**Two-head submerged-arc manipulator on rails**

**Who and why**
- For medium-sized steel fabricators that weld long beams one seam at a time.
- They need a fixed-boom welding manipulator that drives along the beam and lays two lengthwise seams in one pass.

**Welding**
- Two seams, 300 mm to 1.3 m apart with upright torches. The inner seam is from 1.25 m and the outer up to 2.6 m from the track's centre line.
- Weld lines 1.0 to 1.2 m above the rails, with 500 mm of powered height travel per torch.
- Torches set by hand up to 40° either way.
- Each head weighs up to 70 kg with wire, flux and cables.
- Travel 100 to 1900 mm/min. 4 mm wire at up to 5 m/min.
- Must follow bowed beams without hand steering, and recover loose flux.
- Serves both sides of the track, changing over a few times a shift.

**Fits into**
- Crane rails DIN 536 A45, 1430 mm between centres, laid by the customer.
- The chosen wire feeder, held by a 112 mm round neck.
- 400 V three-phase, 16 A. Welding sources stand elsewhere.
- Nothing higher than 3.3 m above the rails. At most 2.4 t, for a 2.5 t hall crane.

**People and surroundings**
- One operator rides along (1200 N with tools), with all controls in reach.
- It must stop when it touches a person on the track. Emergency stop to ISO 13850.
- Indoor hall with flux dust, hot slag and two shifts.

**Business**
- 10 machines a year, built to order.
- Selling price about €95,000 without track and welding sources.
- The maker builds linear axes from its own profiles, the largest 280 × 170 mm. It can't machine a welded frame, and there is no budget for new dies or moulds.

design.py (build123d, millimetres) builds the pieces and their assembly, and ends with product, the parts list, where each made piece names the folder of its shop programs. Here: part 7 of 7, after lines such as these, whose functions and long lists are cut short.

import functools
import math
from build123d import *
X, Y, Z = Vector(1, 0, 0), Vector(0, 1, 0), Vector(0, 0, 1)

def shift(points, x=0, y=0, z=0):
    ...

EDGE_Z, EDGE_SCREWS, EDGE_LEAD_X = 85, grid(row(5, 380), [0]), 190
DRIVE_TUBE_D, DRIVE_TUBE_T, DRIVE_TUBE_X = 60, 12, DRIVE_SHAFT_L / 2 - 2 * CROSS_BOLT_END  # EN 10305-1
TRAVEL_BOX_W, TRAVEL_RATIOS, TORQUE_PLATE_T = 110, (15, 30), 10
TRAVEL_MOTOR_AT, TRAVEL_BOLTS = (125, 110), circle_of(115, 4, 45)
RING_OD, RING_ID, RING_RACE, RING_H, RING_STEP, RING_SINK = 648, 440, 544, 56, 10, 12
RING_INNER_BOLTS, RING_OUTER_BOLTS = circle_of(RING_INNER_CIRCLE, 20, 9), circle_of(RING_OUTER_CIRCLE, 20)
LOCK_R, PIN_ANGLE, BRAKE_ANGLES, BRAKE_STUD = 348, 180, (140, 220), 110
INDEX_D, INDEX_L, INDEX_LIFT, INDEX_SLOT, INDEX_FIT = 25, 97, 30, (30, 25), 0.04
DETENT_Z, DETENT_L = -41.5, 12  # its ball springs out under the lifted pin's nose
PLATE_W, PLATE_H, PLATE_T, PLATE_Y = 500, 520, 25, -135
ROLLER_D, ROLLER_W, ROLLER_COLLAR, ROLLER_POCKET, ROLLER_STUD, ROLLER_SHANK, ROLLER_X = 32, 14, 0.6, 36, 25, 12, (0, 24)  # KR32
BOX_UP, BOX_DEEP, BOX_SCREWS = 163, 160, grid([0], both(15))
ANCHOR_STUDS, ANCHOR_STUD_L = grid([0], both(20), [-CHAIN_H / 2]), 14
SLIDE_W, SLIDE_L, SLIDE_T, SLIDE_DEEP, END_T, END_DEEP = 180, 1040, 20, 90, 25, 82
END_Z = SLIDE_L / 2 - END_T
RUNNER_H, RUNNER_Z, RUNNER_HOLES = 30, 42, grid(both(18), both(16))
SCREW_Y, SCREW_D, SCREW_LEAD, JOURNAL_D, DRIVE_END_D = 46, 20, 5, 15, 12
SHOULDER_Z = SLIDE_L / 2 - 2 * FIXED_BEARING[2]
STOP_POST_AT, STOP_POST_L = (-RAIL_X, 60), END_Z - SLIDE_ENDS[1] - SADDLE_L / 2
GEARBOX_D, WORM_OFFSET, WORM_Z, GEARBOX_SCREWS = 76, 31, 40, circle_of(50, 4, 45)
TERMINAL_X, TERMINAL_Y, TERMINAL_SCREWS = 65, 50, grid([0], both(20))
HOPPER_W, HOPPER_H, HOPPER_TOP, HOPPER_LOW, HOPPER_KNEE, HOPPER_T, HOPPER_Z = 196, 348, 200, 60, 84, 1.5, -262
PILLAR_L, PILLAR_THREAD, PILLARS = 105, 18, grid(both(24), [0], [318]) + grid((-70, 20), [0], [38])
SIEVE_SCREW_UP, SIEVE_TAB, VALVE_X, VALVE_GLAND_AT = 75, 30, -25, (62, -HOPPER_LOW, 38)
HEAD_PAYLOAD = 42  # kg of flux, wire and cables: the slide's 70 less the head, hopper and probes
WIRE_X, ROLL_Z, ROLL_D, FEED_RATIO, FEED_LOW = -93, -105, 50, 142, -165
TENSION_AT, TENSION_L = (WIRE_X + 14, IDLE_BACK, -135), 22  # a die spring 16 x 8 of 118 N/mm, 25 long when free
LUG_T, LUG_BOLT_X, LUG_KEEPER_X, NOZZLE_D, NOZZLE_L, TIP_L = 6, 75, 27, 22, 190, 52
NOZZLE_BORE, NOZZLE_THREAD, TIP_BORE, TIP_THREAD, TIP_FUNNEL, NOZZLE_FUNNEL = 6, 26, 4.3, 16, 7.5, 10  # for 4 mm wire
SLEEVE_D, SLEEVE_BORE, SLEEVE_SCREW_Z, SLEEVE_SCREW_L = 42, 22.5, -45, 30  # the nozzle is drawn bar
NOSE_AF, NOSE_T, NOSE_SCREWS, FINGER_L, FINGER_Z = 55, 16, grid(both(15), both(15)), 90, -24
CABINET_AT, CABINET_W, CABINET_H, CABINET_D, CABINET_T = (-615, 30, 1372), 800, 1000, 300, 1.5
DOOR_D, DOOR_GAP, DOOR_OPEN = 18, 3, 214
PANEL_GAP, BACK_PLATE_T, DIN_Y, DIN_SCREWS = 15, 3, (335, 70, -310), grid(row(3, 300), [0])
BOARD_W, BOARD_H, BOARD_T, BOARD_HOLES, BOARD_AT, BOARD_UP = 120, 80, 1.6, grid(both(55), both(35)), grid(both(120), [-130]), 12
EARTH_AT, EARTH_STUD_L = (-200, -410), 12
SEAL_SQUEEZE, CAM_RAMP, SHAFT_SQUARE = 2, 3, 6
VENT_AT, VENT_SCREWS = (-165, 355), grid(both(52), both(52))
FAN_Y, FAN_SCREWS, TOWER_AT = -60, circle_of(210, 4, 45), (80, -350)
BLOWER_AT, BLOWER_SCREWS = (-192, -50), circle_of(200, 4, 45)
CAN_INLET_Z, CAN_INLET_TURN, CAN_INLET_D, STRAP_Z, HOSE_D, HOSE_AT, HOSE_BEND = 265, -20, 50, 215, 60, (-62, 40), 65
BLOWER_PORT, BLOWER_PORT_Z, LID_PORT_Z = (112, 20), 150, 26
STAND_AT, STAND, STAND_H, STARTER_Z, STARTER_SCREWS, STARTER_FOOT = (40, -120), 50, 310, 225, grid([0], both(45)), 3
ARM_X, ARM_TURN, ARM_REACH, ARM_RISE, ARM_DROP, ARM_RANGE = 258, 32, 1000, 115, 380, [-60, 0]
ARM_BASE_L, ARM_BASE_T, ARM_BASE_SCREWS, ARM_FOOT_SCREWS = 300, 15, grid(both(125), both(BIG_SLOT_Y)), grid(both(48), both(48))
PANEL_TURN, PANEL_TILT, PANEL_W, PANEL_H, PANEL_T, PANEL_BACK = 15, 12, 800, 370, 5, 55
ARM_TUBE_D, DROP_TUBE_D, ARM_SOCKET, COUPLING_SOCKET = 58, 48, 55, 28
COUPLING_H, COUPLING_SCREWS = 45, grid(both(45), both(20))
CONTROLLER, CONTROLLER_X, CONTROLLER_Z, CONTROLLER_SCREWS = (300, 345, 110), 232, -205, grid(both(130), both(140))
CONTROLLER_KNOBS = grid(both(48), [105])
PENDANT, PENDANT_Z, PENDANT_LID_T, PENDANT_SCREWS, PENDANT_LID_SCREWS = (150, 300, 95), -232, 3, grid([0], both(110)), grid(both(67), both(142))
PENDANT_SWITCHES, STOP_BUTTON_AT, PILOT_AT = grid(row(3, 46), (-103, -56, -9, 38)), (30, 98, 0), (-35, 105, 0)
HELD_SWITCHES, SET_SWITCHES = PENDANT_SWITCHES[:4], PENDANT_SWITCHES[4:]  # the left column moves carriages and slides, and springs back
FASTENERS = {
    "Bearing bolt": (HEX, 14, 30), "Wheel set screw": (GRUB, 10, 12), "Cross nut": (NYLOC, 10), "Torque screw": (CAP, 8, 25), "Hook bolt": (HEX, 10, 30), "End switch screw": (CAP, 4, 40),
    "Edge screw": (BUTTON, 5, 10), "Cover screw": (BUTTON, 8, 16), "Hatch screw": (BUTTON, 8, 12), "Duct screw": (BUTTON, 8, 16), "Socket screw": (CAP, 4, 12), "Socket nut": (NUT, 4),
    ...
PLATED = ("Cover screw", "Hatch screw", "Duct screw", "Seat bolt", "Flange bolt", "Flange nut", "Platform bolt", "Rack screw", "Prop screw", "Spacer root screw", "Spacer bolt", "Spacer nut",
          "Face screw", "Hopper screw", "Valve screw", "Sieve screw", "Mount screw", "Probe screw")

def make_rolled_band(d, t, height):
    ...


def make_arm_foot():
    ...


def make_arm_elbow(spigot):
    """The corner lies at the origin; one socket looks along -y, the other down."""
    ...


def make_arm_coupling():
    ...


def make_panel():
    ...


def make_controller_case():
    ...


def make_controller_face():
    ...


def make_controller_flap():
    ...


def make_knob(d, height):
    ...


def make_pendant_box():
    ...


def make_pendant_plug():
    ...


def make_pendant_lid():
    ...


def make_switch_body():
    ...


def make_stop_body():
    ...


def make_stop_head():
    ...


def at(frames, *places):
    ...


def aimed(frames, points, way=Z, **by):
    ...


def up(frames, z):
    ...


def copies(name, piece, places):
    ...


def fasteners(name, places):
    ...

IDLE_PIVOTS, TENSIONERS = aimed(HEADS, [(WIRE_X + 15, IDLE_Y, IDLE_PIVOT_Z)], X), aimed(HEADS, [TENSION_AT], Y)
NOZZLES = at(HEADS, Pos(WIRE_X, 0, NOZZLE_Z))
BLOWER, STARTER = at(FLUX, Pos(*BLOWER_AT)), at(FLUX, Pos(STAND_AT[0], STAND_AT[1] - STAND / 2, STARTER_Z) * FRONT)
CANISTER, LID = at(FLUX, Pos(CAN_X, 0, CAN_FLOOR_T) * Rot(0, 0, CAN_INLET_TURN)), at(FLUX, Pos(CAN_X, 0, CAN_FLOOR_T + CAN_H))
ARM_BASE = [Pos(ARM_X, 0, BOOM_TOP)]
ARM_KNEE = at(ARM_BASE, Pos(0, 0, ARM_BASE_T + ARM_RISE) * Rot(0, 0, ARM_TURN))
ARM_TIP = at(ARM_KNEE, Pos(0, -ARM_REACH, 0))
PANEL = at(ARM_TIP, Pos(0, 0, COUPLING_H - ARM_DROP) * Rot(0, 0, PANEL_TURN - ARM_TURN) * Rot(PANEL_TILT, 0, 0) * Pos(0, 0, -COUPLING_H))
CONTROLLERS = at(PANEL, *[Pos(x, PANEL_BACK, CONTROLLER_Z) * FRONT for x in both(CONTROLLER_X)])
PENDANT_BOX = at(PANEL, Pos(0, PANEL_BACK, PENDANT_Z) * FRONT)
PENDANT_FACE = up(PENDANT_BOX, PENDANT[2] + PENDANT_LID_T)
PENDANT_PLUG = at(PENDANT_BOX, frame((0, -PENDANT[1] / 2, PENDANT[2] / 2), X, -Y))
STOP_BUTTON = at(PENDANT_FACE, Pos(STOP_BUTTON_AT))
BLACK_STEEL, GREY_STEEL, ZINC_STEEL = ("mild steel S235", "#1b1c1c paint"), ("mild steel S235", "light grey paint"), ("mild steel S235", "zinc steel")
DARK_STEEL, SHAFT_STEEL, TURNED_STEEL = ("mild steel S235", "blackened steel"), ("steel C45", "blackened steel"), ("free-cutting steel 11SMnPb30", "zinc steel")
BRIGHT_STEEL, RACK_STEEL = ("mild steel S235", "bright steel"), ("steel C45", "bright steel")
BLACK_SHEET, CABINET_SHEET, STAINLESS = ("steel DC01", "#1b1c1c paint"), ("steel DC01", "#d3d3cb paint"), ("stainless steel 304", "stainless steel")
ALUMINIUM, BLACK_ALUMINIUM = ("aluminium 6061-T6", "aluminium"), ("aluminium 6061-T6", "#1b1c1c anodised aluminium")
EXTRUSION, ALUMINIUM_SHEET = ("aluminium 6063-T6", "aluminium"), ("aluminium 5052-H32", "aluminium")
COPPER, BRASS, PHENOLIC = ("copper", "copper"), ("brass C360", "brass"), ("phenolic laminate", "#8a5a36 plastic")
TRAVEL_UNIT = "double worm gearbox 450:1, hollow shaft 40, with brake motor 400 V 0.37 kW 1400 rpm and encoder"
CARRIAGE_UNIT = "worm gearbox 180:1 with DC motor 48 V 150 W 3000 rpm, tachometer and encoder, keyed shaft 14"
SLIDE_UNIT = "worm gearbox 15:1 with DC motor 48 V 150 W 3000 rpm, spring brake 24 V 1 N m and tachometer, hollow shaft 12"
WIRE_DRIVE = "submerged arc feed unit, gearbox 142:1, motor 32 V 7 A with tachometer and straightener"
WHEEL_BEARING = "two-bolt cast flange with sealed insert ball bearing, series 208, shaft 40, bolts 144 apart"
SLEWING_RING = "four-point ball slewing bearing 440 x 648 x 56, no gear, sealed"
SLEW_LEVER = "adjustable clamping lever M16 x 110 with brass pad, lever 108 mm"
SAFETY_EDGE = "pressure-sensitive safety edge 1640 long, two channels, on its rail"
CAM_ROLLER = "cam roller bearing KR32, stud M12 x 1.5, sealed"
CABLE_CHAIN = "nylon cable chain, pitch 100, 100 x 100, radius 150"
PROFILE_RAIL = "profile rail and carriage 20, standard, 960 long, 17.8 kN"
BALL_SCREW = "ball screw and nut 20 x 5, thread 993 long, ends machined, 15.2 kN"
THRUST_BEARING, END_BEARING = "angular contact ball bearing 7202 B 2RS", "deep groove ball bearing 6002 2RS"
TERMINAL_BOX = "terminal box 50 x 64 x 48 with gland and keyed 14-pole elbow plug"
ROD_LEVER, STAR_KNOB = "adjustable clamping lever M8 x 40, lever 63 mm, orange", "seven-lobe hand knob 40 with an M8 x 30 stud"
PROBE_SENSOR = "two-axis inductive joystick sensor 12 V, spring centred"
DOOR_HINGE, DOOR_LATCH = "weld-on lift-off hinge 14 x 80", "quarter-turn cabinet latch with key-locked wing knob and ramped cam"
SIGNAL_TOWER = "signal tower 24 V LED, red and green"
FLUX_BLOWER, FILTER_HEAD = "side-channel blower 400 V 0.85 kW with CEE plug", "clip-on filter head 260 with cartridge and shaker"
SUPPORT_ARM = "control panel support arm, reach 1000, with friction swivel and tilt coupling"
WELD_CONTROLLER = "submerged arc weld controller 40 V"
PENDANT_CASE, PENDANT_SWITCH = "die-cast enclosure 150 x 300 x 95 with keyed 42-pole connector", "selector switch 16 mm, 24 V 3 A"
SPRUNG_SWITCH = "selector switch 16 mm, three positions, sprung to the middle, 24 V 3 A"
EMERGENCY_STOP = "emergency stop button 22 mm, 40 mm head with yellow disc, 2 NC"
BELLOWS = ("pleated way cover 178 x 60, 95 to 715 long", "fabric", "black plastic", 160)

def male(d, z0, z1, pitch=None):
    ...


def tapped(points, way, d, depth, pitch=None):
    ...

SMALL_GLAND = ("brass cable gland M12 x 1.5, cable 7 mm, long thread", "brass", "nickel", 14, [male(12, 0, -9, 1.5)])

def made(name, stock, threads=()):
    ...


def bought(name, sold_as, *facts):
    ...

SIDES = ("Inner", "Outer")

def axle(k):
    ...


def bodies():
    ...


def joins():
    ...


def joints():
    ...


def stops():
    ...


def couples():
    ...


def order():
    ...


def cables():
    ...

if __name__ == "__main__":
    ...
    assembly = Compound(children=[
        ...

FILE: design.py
        *fasteners("Arm base screw", aimed(ARM_BASE, ARM_BASE_SCREWS, z=ARM_BASE_T)),  # Arm base screw
        *copies("Arm foot", make_arm_foot(), up(ARM_BASE, ARM_BASE_T)),  # Arm foot
        *fasteners("Arm foot screw", aimed(ARM_BASE, ARM_FOOT_SCREWS, z=ARM_BASE_T + 12)),  # Arm foot screw
        *copies("Arm swivel", make_arm_elbow(True), ARM_KNEE),  # Arm swivel
        *copies("Arm tube", make_rolled_band(ARM_TUBE_D, 4, ARM_REACH - 2 * ARM_SOCKET), aimed(ARM_KNEE, [(0, -ARM_SOCKET, 0)], -Y)),  # Arm tube
        *copies("Arm elbow", make_arm_elbow(False), at(ARM_TIP, Rot(0, 0, 180))),  # Arm elbow
        *copies("Arm drop tube", make_rolled_band(DROP_TUBE_D, 4, ARM_DROP - COUPLING_H - COUPLING_SOCKET - ARM_SOCKET), aimed(ARM_TIP, [(0, 0, -ARM_SOCKET)], -Z)),  # Arm drop tube
        *copies("Arm coupling", make_arm_coupling(), PANEL),  # Arm coupling
        *copies("Panel", make_panel(), PANEL),  # Panel
        *fasteners("Coupling screw", aimed(PANEL, COUPLING_SCREWS, z=10)),  # Coupling screw
        *fasteners("Coupling nut", aimed(PANEL, COUPLING_SCREWS, -Z, z=-PANEL_T)),  # Coupling nut
        *copies("Controller case", make_controller_case(), CONTROLLERS),  # Controller case
        *copies("Controller face", make_controller_face(), up(CONTROLLERS, CONTROLLER[2] - 4)),  # Controller face
        *copies("Controller flap", make_controller_flap(), up(CONTROLLERS, CONTROLLER[2] - 4)),  # Controller flap
        *copies("Controller knob", make_knob(52, 24), aimed(CONTROLLERS, CONTROLLER_KNOBS, z=CONTROLLER[2] - 1)),  # Controller knob
        *fasteners("Controller screw", aimed(CONTROLLERS, CONTROLLER_SCREWS, -Z, z=-PANEL_T)),  # Controller screw
        *copies("Pendant box", make_pendant_box(), PENDANT_BOX),  # Pendant box
        *copies("Pendant plug", make_pendant_plug(), PENDANT_PLUG),  # Pendant plug
        *fasteners("Pendant screw", aimed(PENDANT_BOX, PENDANT_SCREWS, -Z, z=-PANEL_T)),  # Pendant screw
        *copies("Pendant lid", make_pendant_lid(), up(PENDANT_BOX, PENDANT[2])),  # Pendant lid
        *fasteners("Lid screw", aimed(PENDANT_FACE, PENDANT_LID_SCREWS)),  # Lid screw
        *copies("Switch body", make_switch_body(), at(PENDANT_FACE, *map(Pos, SET_SWITCHES))),  # Switch body
        *copies("Switch knob", make_knob(22, 14), aimed(PENDANT_FACE, SET_SWITCHES, z=4)),  # Switch knob
        *copies("Held switch body", make_switch_body(), at(PENDANT_FACE, *map(Pos, HELD_SWITCHES))),  # Held switch body
        *copies("Held switch knob", make_knob(22, 14), aimed(PENDANT_FACE, HELD_SWITCHES, z=4)),  # Held switch knob
        *copies("Pilot lamp", make_switch_body(), at(PENDANT_FACE, Pos(PILOT_AT))),  # Pilot lamp
        *copies("Stop button body", make_stop_body(), STOP_BUTTON),  # Stop button body
        *copies("Stop button head", make_stop_head(), STOP_BUTTON),  # Stop button head
    ])


    product = {
        "name": "Fixed-boom welding manipulator with two heads",
        "yearly": 10,
        "pieces": dict([
            made("Side beam", BLACK_STEEL),
            made("Cross beam", BLACK_STEEL),
            made("Ring beam", BLACK_STEEL),
            made("Deck", BLACK_STEEL),
            made("Cheek", BLACK_STEEL),
            made("Tie", BLACK_STEEL),
            made("Eye plate", BLACK_STEEL),
            made("Torque plate", BLACK_STEEL),
            made("Duct stud", BLACK_STEEL),
            bought("Beam grommet", "push-in rubber grommet for a 50 mm hole, 50 x 44, 6 mm panel", "rubber EPDM", "black rubber", 8),
            bought("Travel gearbox", TRAVEL_UNIT, "aluminium", "blue paint", 7000, tapped(shift(TRAVEL_BOLTS, z=-TRAVEL_BOX_W / 2), Z, 8, 18)),
            bought("Travel worm", TRAVEL_UNIT, "steel", "bright steel", 1400),
            bought("Travel worm wheel", TRAVEL_UNIT, "bronze", "bronze", 3500),
            bought("Travel motor stator", TRAVEL_UNIT, "aluminium", "blue paint", 4600),
            bought("Travel motor rotor", TRAVEL_UNIT, "steel", "bright steel", 2400),
            bought("Travel brake", TRAVEL_UNIT, "steel", "black paint", 1600),
            bought("Travel encoder", TRAVEL_UNIT, "aluminium", "black paint", 300),
            made("Drive shaft", SHAFT_STEEL),
            made("Drive tube", DARK_STEEL),
            bought("Cross bolt", "shoulder screw ISO 7379, shank 12 x 60, thread M10, 12.9", "steel", "blackened steel", 80, [male(10, -DRIVE_TUBE_D, -DRIVE_TUBE_D - 16)]),
            made("Stub axle", SHAFT_STEEL),
            bought("Axle key", "parallel key DIN 6885 A 12 x 8 x 70", "steel C45", "bright steel", 51),
            made("Guide wheel", SHAFT_STEEL),
            made("Plain wheel", SHAFT_STEEL),
            bought("Bearing housing", WHEEL_BEARING, "cast iron", "green paint", 1320),
            bought("Bearing inner ring", WHEEL_BEARING, "bearing steel 100Cr6", "bright steel", 280),
            made("Rail hook", BLACK_STEEL),
            bought("End switch", "position switch EN 50047 with roller lever, 2 NC, 24 V, two cable glands", "zinc", "grey paint", 210),
            made("End cover", BLACK_STEEL),
            made("Cover side", BLACK_STEEL),
            made("Cover back", BLACK_STEEL),
            bought("Cover grommet", "push-in rubber grommet for a 12 mm hole, 12 x 8, 3 mm panel", "rubber EPDM", "black rubber", 1),
            bought("Edge rail", SAFETY_EDGE, "aluminium", "black paint", 900, tapped(EDGE_SCREWS, Y, 5, 10)),
            bought("Safety edge", SAFETY_EDGE, "rubber EPDM", "dark grey rubber", 1700),
            bought("Lifting eye", "eye bolt DIN580 M20, 1200 kg, steel C15E, zinc-plated", "forged steel C15E", "zinc steel", 419, [male(20, 0, -30)]),
            made("Drive hatch", BLACK_STEEL),
            made("Rear hatch", BLACK_STEEL),
            bought("Supply connector", "heavy-duty connector, size 16, 6 poles and earth, 400 V 35 A, bulkhead housing with hood", "aluminium", "grey paint", 520),
            made("Side duct", BLACK_STEEL),
            made("Corner cover", BLACK_STEEL),
            made("Ring seat", BLACK_STEEL),
            bought("Seat washer", "ISO7089 M16"),
            bought("Slewing inner ring", SLEWING_RING, "bearing steel", "bright steel", 27000),
            bought("Slewing outer ring", SLEWING_RING, "bearing steel", "bright steel", 35000, tapped(shift(RING_OUTER_BOLTS, z=RING_H), -Z, 16, 32)),
            made("Turntable", BLACK_STEEL),
            made("Ring guard", BLACK_STEEL),
            made("Slew peg", SHAFT_STEEL),
            bought("Peg buffer", "polyurethane buffer bush 40 x 25 x 40, 90 Shore A", "TPU", "#b5482a plastic", 38),
            made("Stop ring", ZINC_STEEL),
            made("Stop slider", ZINC_STEEL),
            bought("Slider washer", "thick washer DIN 7349 17 x 40 x 6", "steel", "zinc steel", 48),
            made("Pedestal foot", BLACK_STEEL),
            made("Pedestal side", BLACK_STEEL),
            made("Pedestal cable side", BLACK_STEEL),
            bought("Pedestal grommet", "push-in rubber grommet for a 100 mm hole, 100 x 92, 10 mm panel", "rubber EPDM", "black rubber", 28),
            made("Pedestal end", BLACK_STEEL),
            made("Pedestal top", BLACK_STEEL),
            bought("Brake screw", SLEW_LEVER, "steel", "blackened steel", 220, [male(16, 0, -BRAKE_STUD)]),
            bought("Brake lever", SLEW_LEVER, "zinc", "#d8431f paint", 210),
            made("Index pin", SHAFT_STEEL),
            bought("Index circlip", "shaft circlip DIN 471 25 x 1.2, groove 23.9 x 1.3", "spring steel", "blackened spring steel", 1.9),
            made("Index guide", DARK_STEEL),
            bought("Index detent", "spring plunger with ball, M5 x 12, heavy spring 18 to 30 N, with thread locking patch", "steel", "blackened steel", 1.3, [male(5, 0.2, DETENT_L)]),
            bought("Foot plug", "rubber stopper for a 26 mm hole", "rubber NBR", "black rubber", 8),
            made("Pedestal cover", BLACK_STEEL),
            made("Column foot", BLACK_STEEL),
            made("Column", BLACK_STEEL),
            made("Column head", BLACK_STEEL),
            made("Strut", BLACK_STEEL),
            made("Joist", BLACK_STEEL),
            made("Edge beam", BLACK_STEEL),
            made("Rung", BLACK_STEEL),
            made("Joist cap", BLACK_STEEL),
            made("Edge beam cap", BLACK_STEEL),
            made("Platform hanger", BLACK_STEEL),
            made("Column doubler", BLACK_STEEL),
            bought("Tread plate", "aluminium tread plate EN 1386, 6082-T6, 4 mm, cut to 1200 x 1080", "aluminium", "aluminium", 14500),
            made("Boom", EXTRUSION),
            made("Boom end", ALUMINIUM),
            made("Column slot bar", BRIGHT_STEEL),
            made("Guide slot bar", BRIGHT_STEEL),
            bought("V guide", "V guide rail 55 x 25, 2700 long, induction hardened and ground, drilled", "steel C45", "dark grey steel", 23400),
            made("Rack", RACK_STEEL),
            bought("Slot nut", "T-slot nut for profile, slot 10, M8, slide-in, steel", "steel", "zinc steel", 18, tapped([(0, 0, 2)], -Z, 8, 9.5)),
            made("Slot block", BRIGHT_STEEL),
            made("Stop block", ALUMINIUM),
            bought("Buffer", "rubber buffer 20 x 15, stud M6 x 18", "steel and rubber", "grey rubber", 14, [male(6, 0, -18)]),
            bought("Carriage buffer", "polyurethane buffer 20 x 25, 90 Shore A, 2 kN, stud M6 x 18", "steel and rubber", "grey rubber", 18, [male(6, 0, -18)]),
            made("Outrigger foot", GREY_STEEL),
            made("Outrigger", GREY_STEEL),
            made("Chain tray", GREY_STEEL),
            made("Tray divider", GREY_STEEL),
            made("Inner carriage plate", ALUMINIUM),
            made("Outer carriage plate", ALUMINIUM),
            made("Roller block", ALUMINIUM),
            made("Eccentric pin", SHAFT_STEEL),
            bought("Roller stud", CAM_ROLLER, "bearing steel", "bright steel", 45, [male(12, -ROLLER_SHANK, -ROLLER_STUD, 1.5)]),
            bought("Roller", CAM_ROLLER, "bearing steel", "bright steel", 60),
            made("Nip guard", ALUMINIUM),
            bought("Track switch", "inductive proximity switch M12 x 1, 24 V, 4 mm on all metals, angled head", "brass and PBT", "#9fd8bd plastic", 60, [male(12, 0, -PLATE_T, 1)]),
            bought("Gap switch", "photoelectric switch 32 x 20 x 11, 24 V, background suppression, set to 245 mm", "PBT", "black plastic", 20),
            made("Motor plate", ALUMINIUM),
            bought("Carriage gearbox", CARRIAGE_UNIT, "aluminium", "aluminium", 800, tapped(GEARBOX_SCREWS, Z, 5, 12)),
            bought("Carriage worm wheel", CARRIAGE_UNIT, "steel", "bright steel", 520),
            bought("Carriage motor stator", CARRIAGE_UNIT, "steel", "zinc steel", 1700),
            bought("Carriage motor rotor", CARRIAGE_UNIT, "steel", "copper", 1100),
            bought("Carriage tachometer", CARRIAGE_UNIT, "steel", "zinc steel", 300),
            made("Pinion", SHAFT_STEEL),
            made("Box post", ALUMINIUM_SHEET),
            bought("Junction box", "die-cast junction box 90 x 62 x 160 with 48 miniature terminals in two decks, and glands", "aluminium", "aluminium", 780, tapped(BOX_SCREWS, Z, 5, 12)),
            made("Inner chain driver", ALUMINIUM_SHEET),
            made("Outer chain driver", ALUMINIUM_SHEET),
            bought("Chain end", CABLE_CHAIN, "PA6-GF30", "black plastic", 480),
            bought("Chain link", CABLE_CHAIN, "PA6-GF30", "black plastic", 380),
            bought("Chain pin", CABLE_CHAIN, "PA6", "#e8c21c plastic", 10),
            bought("Chain anchor", CABLE_CHAIN, "PA6-GF30", "black plastic", 480, [{**thread, "male": True} for thread in tapped(ANCHOR_STUDS, -Z, 6, ANCHOR_STUD_L)]),
            made("Spacer", EXTRUSION),
            made("Spacer flange", ALUMINIUM),
            made("Spacer gusset", BLACK_STEEL),
            made("Saddle", ALUMINIUM),
            bought("Dowel", "ISO2338 8x24"),
            made("Slide plate", ALUMINIUM, tapped(shift(PILLARS, z=HOPPER_Z), Y, 8, SLIDE_T)),
            bought("Profile rail", PROFILE_RAIL, "bearing steel", "ground steel", 2120),
            bought("Rail carriage", PROFILE_RAIL, "bearing steel", "ground steel", 300, tapped(shift(RUNNER_HOLES, z=RUNNER_H), -Z, 5, 6)),
            made("Nut block", ALUMINIUM),
            bought("Ball screw", BALL_SCREW, "bearing steel", "bright steel", 2350, [male(SCREW_D, -END_Z, SHOULDER_Z, SCREW_LEAD), male(JOURNAL_D, SLIDE_L / 2 - 2, SLIDE_L / 2 + 10, 1)]),
            bought("Ball nut", BALL_SCREW, "bearing steel", "grey steel", 338, tapped([(0, 0, 10)], -Z, SCREW_D, 51, SCREW_LEAD)),
            made("Top plate", ALUMINIUM, tapped([(*STOP_POST_AT, 0)], Z, 8, END_T)),
            made("Bottom plate", ALUMINIUM, tapped([(*STOP_POST_AT, 0)], -Z, 8, END_T)),
            bought("Thrust bearing inner ring", THRUST_BEARING, "bearing steel", "bright steel", 18),
            bought("Thrust bearing outer ring", THRUST_BEARING, "bearing steel", "bright steel", 28),
            bought("End bearing inner ring", END_BEARING, "bearing steel", "bright steel", 12),
            bought("End bearing outer ring", END_BEARING, "bearing steel", "bright steel", 18),
            bought("Lock nut", "bearing lock nut KM2, M15 x 1", "steel", "blackened steel", 10, tapped([(0, 0, 0)], Z, JOURNAL_D, 5, 1)),
            bought("Screw key", "parallel key DIN 6885 A 4 x 4 x 32", "steel C45", "bright steel", 4),
            made("Bearing cap", ALUMINIUM),
            bought("Stool", "spacer sleeve 10 x 5.3 x 25, steel", "steel", "blackened steel", 11),
            bought("Slide gearbox", SLIDE_UNIT, "aluminium", "aluminium", 700, tapped(GEARBOX_SCREWS, Z, 5, 12)),
            bought("Slide worm wheel", SLIDE_UNIT, "bronze", "bronze", 390),
            bought("Slide motor stator", SLIDE_UNIT, "steel", "zinc steel", 1700),
            bought("Slide motor rotor", SLIDE_UNIT, "steel", "copper", 1150),
            bought("Slide brake", SLIDE_UNIT, "steel", "zinc steel", 700),
            bought("Slide tachometer", SLIDE_UNIT, "steel", "zinc steel", 300),
            made("Stop post", TURNED_STEEL, [male(8, -2.5, -12)]),
            bought("Limit switch", "inductive proximity switch 40 x 14 x 10, 24 V, flush mounting, 3 mm on all metals in the middle of its top", "PBT", "orange plastic", 20),
            bought("Inner top bellows", *BELLOWS),
            bought("Inner bottom bellows", *BELLOWS),
            bought("Outer top bellows", *BELLOWS),
            bought("Outer bottom bellows", *BELLOWS),
            bought("Terminal box", TERMINAL_BOX, "aluminium", "aluminium", 220, tapped(TERMINAL_SCREWS, Z, 5, 12)),
            bought("Elbow plug", TERMINAL_BOX, "aluminium", "#77756a paint", 110),
            made("Pillar", TURNED_STEEL, [male(8, -2.5, -14)]),
            made("Hopper back", BLACK_SHEET),
            made("Hopper side", BLACK_SHEET),
            made("Hopper front", BLACK_SHEET),
            bought("Flux valve", "solenoid flux valve 24 V 12 W with funnel, outlet 16", "aluminium", "aluminium", 900, tapped([VALVE_GLAND_AT], Y, 12, 14, 1.5)),
            bought("Valve seal", "self-adhesive foam strip 6 x 3", "foam", "dark grey rubber", 1),
            made("Sieve", STAINLESS),
            bought("Clinch nut", "CLINCH M6", "hardened stainless steel 17-4PH", "stainless steel"),  # the kind for stainless sheet
            bought("Valve gland", *SMALL_GLAND),
            made("Insulator", PHENOLIC),
            made("Swivel block", BLACK_ALUMINIUM),
            made("Insulating bush", PHENOLIC),
            bought("Mount washer", "ISO7089 M8"),
            made("Swivel stud", DARK_STEEL),
            made("Band", DARK_STEEL),
            made("Band cap", DARK_STEEL),
            bought("Feed gearbox", WIRE_DRIVE, "aluminium", "aluminium", 4300),
            bought("Feed motor stator", WIRE_DRIVE, "steel", "black paint", 3300),
            bought("Feed motor rotor", WIRE_DRIVE, "steel", "copper", 1900),
            bought("Feed tachometer", WIRE_DRIVE, "aluminium", "aluminium", 200),
            bought("Feed plate", WIRE_DRIVE, "aluminium", "aluminium", 800, tapped([(WIRE_X, 0, FEED_LOW)], Z, 16, NOZZLE_THREAD - LUG_T) + tapped([(WIRE_X + LUG_KEEPER_X, 0, FEED_LOW)], Z, 6, 14)),
            bought("Drive roll", WIRE_DRIVE, "steel", "bright steel", 700),
            bought("Idle arm", WIRE_DRIVE, "steel", "blackened steel", 600),
            bought("Idle roll", WIRE_DRIVE, "steel", "bright steel", 220),
            bought("Idle spring", WIRE_DRIVE, "spring steel", "blackened spring steel", 16),
            bought("Straightener", WIRE_DRIVE, "steel", "blackened steel", 900),
            bought("Straightener roll", WIRE_DRIVE, "steel", "bright steel", 22),
            made("Current lug", COPPER),
            made("Nozzle", COPPER, tapped([(0, 0, -NOZZLE_L)], Z, 10, 16)),
            made("Contact tip", COPPER, [male(10, 3, 12)]),
            made("Nozzle sleeve", ("phenolic laminate", "black plastic")),
            bought("Sleeve screw", "insulating thumb screw M8 x 30, glass-filled nylon", "PA6-GF30", "dark grey plastic", 7, [male(8, 0, -SLEEVE_SCREW_L)]),
            made("Cone collar", BRASS),
            made("Flux cone", ALUMINIUM),
            made("Cone nose", COPPER),
            made("Flux spout", ALUMINIUM),
            made("Inner probe bar", EXTRUSION),
            made("Outer probe bar", EXTRUSION),
            bought("Bar cap", "end cap for profile 45 x 45, ribbed peg", "PA6", "dark grey plastic", 9),
            made("Probe holder", BLACK_ALUMINIUM),
            made("Rod clamp", ALUMINIUM),
            bought("Clamp lever stud", ROD_LEVER, "steel", "blackened steel", 28, [male(8, 0, -40)]),
            bought("Clamp lever", ROD_LEVER, "zinc", "#e8542a paint", 60),
            bought("Star knob stud", STAR_KNOB, "steel", "blackened steel", 17, [male(8, 0, -30)]),
            bought("Star knob", STAR_KNOB, "PA6-GF30", "black plastic", 17),
            made("Probe rod", ALUMINIUM),
            bought("Rod circlip", "shaft circlip DIN 471 18 x 1.2, groove 17 x 1.3", "spring steel", "blackened spring steel", 1.1),
            made("Probe body", ALUMINIUM),
            bought("Probe gland", *SMALL_GLAND),
            bought("Probe sensor", PROBE_SENSOR, "steel and PBT", "black plastic", 45),
            bought("Probe stick", PROBE_SENSOR, "stainless steel", "bright steel", 18, [male(4, FINGER_Z, FINGER_Z - 8)]),
            made("Probe nose", ("aluminium 6061-T6", "dark grey anodised aluminium")),
            made("Probe finger", STAINLESS),
            made("Arm plate", ALUMINIUM),
            made("Cabinet arm", EXTRUSION),
            made("Cabinet carrier", EXTRUSION),
            bought("Carrier cap", "end cap for profile 45 x 90, ribbed pegs", "PA6", "dark grey plastic", 18),
            made("Cabinet shell", CABINET_SHEET),
            made("Cabinet roof", CABINET_SHEET),
            made("Cabinet floor", CABINET_SHEET),
            bought("Hinge pin half", DOOR_HINGE, "mild steel S235", "#d3d3cb paint", 60),
            bought("Hinge socket half", DOOR_HINGE, "mild steel S235", "#d3d3cb paint", 50),
            made("Door", CABINET_SHEET),
            bought("Door seal", f"self-adhesive soft EPDM lip seal 12 x {DOOR_D + DOOR_GAP - CABINET_T + SEAL_SQUEEZE}, 20 N a metre at 2 mm", "rubber EPDM", "dark grey rubber", 180),
            bought("Earth stud", "earthing weld stud M6 x 12 with a flange of 13", "mild steel S235", "copper", 4, [male(6, 1, 1 + EARTH_STUD_L)]),
            bought("Latch body", DOOR_LATCH, "zinc", "black paint", 35, [male(22, 0, -18, 1.5)]),
            bought("Latch spindle", DOOR_LATCH, "zinc", "black paint", 40),
            bought("Latch cam", DOOR_LATCH, "steel", "zinc steel", 22),
            bought("Panel nut", "thin nut M22 x 1.5", "steel", "zinc steel", 10, tapped([(0, 0, 0)], Z, 22, 5, 1.5)),
            bought("Plate spacer", "steel hexagon pillar M8, 19 across, 15 high, with a stud of 12", "steel", "zinc steel", 37, [male(8, 0, -12), *tapped([(0, 0, PANEL_GAP)], -Z, 8, 11)]),  # they hold the shell, and the back plate comes off alone
            made("Back plate", ("galvanised steel DX51D", "zinc steel")),
            bought("Top-hat rail", "top-hat rail EN 60715 35 x 7.5, 660 long", "steel", "zinc steel", 230),
            bought("Isolator", "main isolator switch 3 poles 400 V 32 A for a 6 mm shaft at its side, rail clip", "PA6 V0", "red plastic", 250),
            bought("Isolator shaft", "isolator extension shaft 6 x 6, cut to length", "steel", "zinc steel", 22),
            bought("Isolator handle", "rotary handle for a 6 mm isolator shaft, padlockable", "PA6", "#c8202a plastic", 90, [male(22, 0, -18, 1.5)]),
            bought("Breaker", "circuit breaker 3 poles 400 V 6 A, rail clip", "PA6 V0", "light grey plastic", 340),
            bought("Contactor", "contactor 3 poles 400 V 12 A, coil 24 V, rail clip", "PA6 V0", "dark grey plastic", 480),
            bought("Safety relay", "safety relay 24 V, two channels, four contacts, manual reset, rail clip", "PA6 V0", "yellow plastic", 200),
            bought("PLC", "PLC 24 V, 48 inputs, 16 outputs 2 A in two groups, four analogue outputs, three encoder inputs, rail clip", "PC-ABS V0", "dark grey plastic", 500),
            bought("Control supply", "power supply 400 V to 24 V 10 A, rail clip", "aluminium", "aluminium", 900),
            bought("Inverter", "vector inverter 400 V 0.55 kW with brake output, rail clip", "PC-ABS V0", "black plastic", 1100),
            bought("Servo drive", "four-quadrant DC servo drive 48 V 5 A, 10 A peak, adjustable current limit, tachometer input, rail clip", "aluminium", "blue paint", 450),
            bought("Motor supply", "power supply 400 V to 48 V 20 A, 30 A peak, rail clip", "aluminium", "aluminium", 2400),
            bought("Fuse block", "block of four DC fuses 60 V, up to 10 A, rail clip", "PA6 V0", "light grey plastic", 120),
            bought("Terminal row", "row of 90 double-deck terminal blocks, 180 ways, 500 V 4 mm2, with earth terminals, rail clip", "PA6 V0", "grey plastic", 1400),
            bought("Standoff", "brass board pillar M3, 12 high, with a stud of 6", "brass", "brass", 3, [male(3, 0, -6), *tapped([(0, 0, BOARD_UP)], -Z, 3, 7)]),
            made("Tracker board", ("FR4", "green plastic")),
            bought("Vent", "inlet filter grille 120 x 120", "ABS V0", "black plastic", 90, tapped(VENT_SCREWS, Z, 4, 10)),
            bought("Roof fan", "cabinet roof fan 24 V 12 W", "steel", "grey paint", 1500, tapped(FAN_SCREWS, Z, 5, 11)),
            bought("Tower foot", SIGNAL_TOWER, "PC", "light grey plastic", 220, [male(22, 0, -12, 1.5)]),
            bought("Green lamp", SIGNAL_TOWER, "PC", "#1c7a45 plastic", 70),
            bought("Red lamp", SIGNAL_TOWER, "PC", "#c8202a plastic", 70),
            bought("Tower cap", SIGNAL_TOWER, "PC", "dark grey plastic", 15),
            bought("Cabinet gland", "cable gland M32 x 1.5, cable 11 to 22 mm or three of 6 to 8 mm in an insert, nylon", "PA6", "grey plastic", 30, [male(32, 0, -9, 1.5)]),
            bought("Gland nut", "lock nut M32 x 1.5, nylon", "PA6", "grey plastic", 5, tapped([(0, 0, 0)], Z, 32, 6, 1.5)),
            made("Flux tray", BLACK_STEEL),
            made("Stand", BLACK_STEEL),
            made("Tray leg", BLACK_ALUMINIUM),
            bought("Blower", FLUX_BLOWER, "aluminium", "#3565a8 paint", 16000, tapped(BLOWER_SCREWS, Z, 8, 16)),
            bought("Blower plug", FLUX_BLOWER, "PA6", "#d8252c plastic", 150),
            bought("Starter", "enclosed motor protection switch 400 V 2.5 A", "PC V0", "white plastic", 450, tapped(STARTER_SCREWS, Z, 5, 12)),
            made("Canister floor", STAINLESS),
            made("Canister", STAINLESS),
            made("Canister inlet", STAINLESS),
            bought("Inlet cuff", "push-on hose cuff 50 x 68 x 36", "TPU", "#b9c8d6 plastic", 70),
            made("Inlet baffle", STAINLESS),
            bought("Canister ring", "push-on foot ring for a 260 drum", "TPU", "white plastic", 95),
            made("Cradle", BLACK_STEEL),
            bought("Filter lid", FILTER_HEAD, "aluminium", "#dfe6ea paint", 2200),
            bought("Lid clip", FILTER_HEAD, "PA6", "dark grey plastic", 45),
            bought("Shaker handle", FILTER_HEAD, "PA6", "black plastic", 40),
            bought("Strap", "webbing strap 25 with buckle", "fabric", "#3c5cc0 plastic", 70),
            bought("Suction hose", "spiral suction hose 60, polyurethane", "TPU", "#e9dfd0 plastic", 350),
            bought("Hose clip", "worm-drive hose clip DIN 3017, 50 to 70, 9 wide", "stainless steel", "stainless steel", 25),
            made("Arm base", BLACK_STEEL),
            bought("Arm foot", SUPPORT_ARM, "aluminium", "dark grey paint", 1100),
            bought("Arm swivel", SUPPORT_ARM, "aluminium", "grey paint", 1300),
            bought("Arm tube", SUPPORT_ARM, "steel", "light grey paint", 4300),
            bought("Arm elbow", SUPPORT_ARM, "aluminium", "grey paint", 1000),
            bought("Arm drop tube", SUPPORT_ARM, "steel", "light grey paint", 720),
            bought("Arm coupling", SUPPORT_ARM, "aluminium", "grey paint", 900),
            made("Panel", ALUMINIUM_SHEET),
            bought("Controller case", WELD_CONTROLLER, "steel", "#a3141e paint", 9500, tapped(CONTROLLER_SCREWS, Z, 6, 10)),
            bought("Controller face", WELD_CONTROLLER, "steel", "#1d1d1f paint", 1200),
            bought("Controller flap", WELD_CONTROLLER, "steel", "#1d1d1f paint", 300),
            bought("Controller knob", WELD_CONTROLLER, "ABS", "#8f1c28 plastic", 20),
            bought("Pendant box", PENDANT_CASE, "aluminium", "black paint", 1500, tapped(PENDANT_SCREWS, Z, 6, 7) + tapped(shift(PENDANT_LID_SCREWS, z=PENDANT[2]), -Z, 4, 12)),
            bought("Pendant plug", PENDANT_CASE, "aluminium", "grey paint", 350),
            made("Pendant lid", ("aluminium 5052-H32", "#1b1c1c anodised aluminium")),
            bought("Switch body", PENDANT_SWITCH, "PA6", "#e8c21c plastic", 14, [male(16, 0, -10, 1)]),
            bought("Switch knob", PENDANT_SWITCH, "PA6", "black plastic", 3),
            bought("Held switch body", SPRUNG_SWITCH, "PA6", "#e8c21c plastic", 14, [male(16, 0, -10, 1)]),
            bought("Held switch knob", SPRUNG_SWITCH, "PA6", "black plastic", 3),
            bought("Pilot lamp", "pilot lamp 16 mm, 24 V LED, yellow", "PA6", "#e8c21c plastic", 12, [male(16, 0, -10, 1)]),
            bought("Stop button body", EMERGENCY_STOP, "PA6", "#e8c21c plastic", 45, [male(22, 0, -14, 1.5)]),
            bought("Stop button head", EMERGENCY_STOP, "PA6", "#e0361e plastic", 14),
            *[bought(name, f"{size[0]} M" + "x".join(map(str, size[1:])), *(("steel", "zinc steel") if name in PLATED else ())) for name, size in FASTENERS.items()],
        ]),
        "bodies": bodies(),
        "joins": joins(),
        "joints": joints(),
        "stops": stops(),
        "couples": couples(),
        "followers": [{"joint": "slew stop", "between": ["Stop slider-1", "Peg buffer-1"], "pushed": True}],
        "springs": [{"copy": f"Idle spring-{n}", "from": [f"head {n}", list((place * Pos(0, 0, TENSION_L)).position)], "to": [f"idle arm {n}", list(place.position)]}
                    for n, place in enumerate(TENSIONERS, 1)],  # 640 N with the wire in, which is 1200 N on the wire
        "rolls": {"along": [0, 1, 0], "wheels": [[f"wheel {k + 1}", axle(k)[0]] for k in range(4)], "driven_by": "wheel 1"},
        "slings": [[f"{side} {end} bellows-1", f"carriage {k + 1}", f"slide {k + 1}"] for k, side in enumerate(SIDES) for end in ("top", "bottom")],
        "drives": [
            {"joint": "travel", "by": ["Travel motor stator-1", "Travel motor rotor-1"], "rated": 350, "peak": 520, "speed": 18, "brake": True},  # 1900 mm/min
            *[{"joint": f"carriage {n}", "by": [f"Carriage motor stator-{n}", f"Carriage motor rotor-{n}"], "rated": 1000, "peak": 1800, "speed": 33} for n in (1, 2)],
            *[{"joint": f"slide {n}", "by": [f"Slide motor stator-{n}", f"Slide motor rotor-{n}"], "rated": 2200, "peak": 2200, "speed": 16.5, "brake": True} for n in (1, 2)],
            *[{"joint": f"wire feed {n}", "by": [f"Feed motor stator-{n}", f"Feed motor rotor-{n}"], "rated": 35, "peak": 50, "speed": 190} for n in (1, 2)],  # 5 m/min
        ],
        "tools": [{"on": f"Contact tip-{k + 1}", "at": list((place * Pos(0, 0, -NOZZLE_L - TIP_L)).position), "payload_kg": HEAD_PAYLOAD} for k, place in enumerate(NOZZLES)],
        "carries": [{"on": ["Tread plate-1"], "newtons": 1200}],
        # Rails: 400 V 16 A from the supply connector through the isolator, whose padlockable handle is on the cabinet's side wall. Breaker 1 feeds both contactors in series, and they the inverter
        #   and the 48 V 20 A supply; breaker 2 the 24 V 10 A supply; breaker 3 the blower's starter (2 A). Fuse block 1 has 8 A for each servo drive; fuse block 2 has 2 A for the PLC
        #   and its sensors, 2 A for the safety relay and coils, 4 A for brakes and valves, 2 A for boards, fan and tower. 12 V 0.2 A for the probes: a step-down module on each tracker board.
        #   40 V 10 A for each weld controller: its own welding source, by the control cable that plugs into the sockets under its case.
        # Earth runs in every mains cable; cabinet, door and the supply connector's hatch have a stud and a wire each, and a lead of its own bonds the base to the track.
        # Travel motor, 1.1 A, and its brake: inverter and its brake output, 14 mm cable down the slewing axis. Its encoder: the PLC's counter, 6 mm cable.
        #   End switches: PLC inputs and the inverter's direction enables, in the safety edges' 6 mm cables; the front one is also the home switch.
        # Carriage and slide motors, 48 V 4 A, 8 A peak: a servo drive each, with the tachometer on its input, and enable and speed command from the PLC.
        #   The slides' drives are limited to 2 A (2200 N). By hand a carriage or slide moves only while its sprung switch on the pendant is held.
        #   Slide brakes, 24 V 0.5 A, and flux valves, 0.5 A: the PLC's second output group, which is fed through the safety relay.
        #   Track, gap and limit switches: PLC inputs and the drives' direction enables. Carriage encoders: the PLC's counters, which keep the carriages 640 apart.
        #   Probes: a tracker board to each pair, which trims the speed commands; the PLC stops a slide that overruns its probe or stays at its limit.
        #   All of these run in one 21 mm cable through the carriage's chain to its junction box; a 12 mm cable with a keyed plug goes on to the slide.
        # Wire drives, 32 V 7 A, and their tachometers: the weld controllers, by the 8 mm cables, the terminal row, the chains' cables and the black 10 mm cables.
        # The stop button (pendant cable) and both safety edges (6 mm cables) open the safety relay in two channels: both contactors drop, a third contact cuts the feed of the
        #   slide brakes, which close by their springs, and a fourth shuts both weld controllers down, with their wire feed and arc.
        # Fan, 0.5 A, and signal tower: 24 V, 5 mm cables. Welding sources, their cables, the wire and the flux hoses are laid on at the site
        "cables": cables(),
        "order": order(),
        "show": [
            {"move": {"index pin": INDEX_LIFT, "slide 1": 200, "slide 2": 200}, "seconds": 0.7},
            {"move": {"slew": 35, "carriage 1": -500, "carriage 2": -500}, "seconds": 1.4},
            {"move": {"slew": 0, "head 1": -35, "head 2": 35}, "seconds": 1.2},
            {"move": {"index pin": 0, "slide 1": -255, "slide 2": -300}, "seconds": 1},
            {"move": {"carriage 1": 450, "carriage 2": 450, "wire feed 1": -720, "wire feed 2": -720}, "seconds": 2, "steady": True},
            {"move": {"head 1": 0, "head 2": 0}, "seconds": 0.5},
            {"move": {"travel": 450, "wire feed 1": -1440, "wire feed 2": -1440}, "seconds": 2, "steady": True},
            {"move": {"slide 1": 0, "slide 2": 0, "carriage 1": 0, "carriage 2": 0}, "seconds": 1},
        ],
        "spec": {
            "grams": 1850000,
            "volts": 400,
            "flows": [{"of": "air", "bar": 0.2, "in": list((LID[0] * Pos(*HOSE_AT, 5)).position), "out": list((BLOWER[0] * Pos(*BLOWER_PORT, BLOWER_PORT_Z - 20)).position), "bore": 40}],
        },
    }
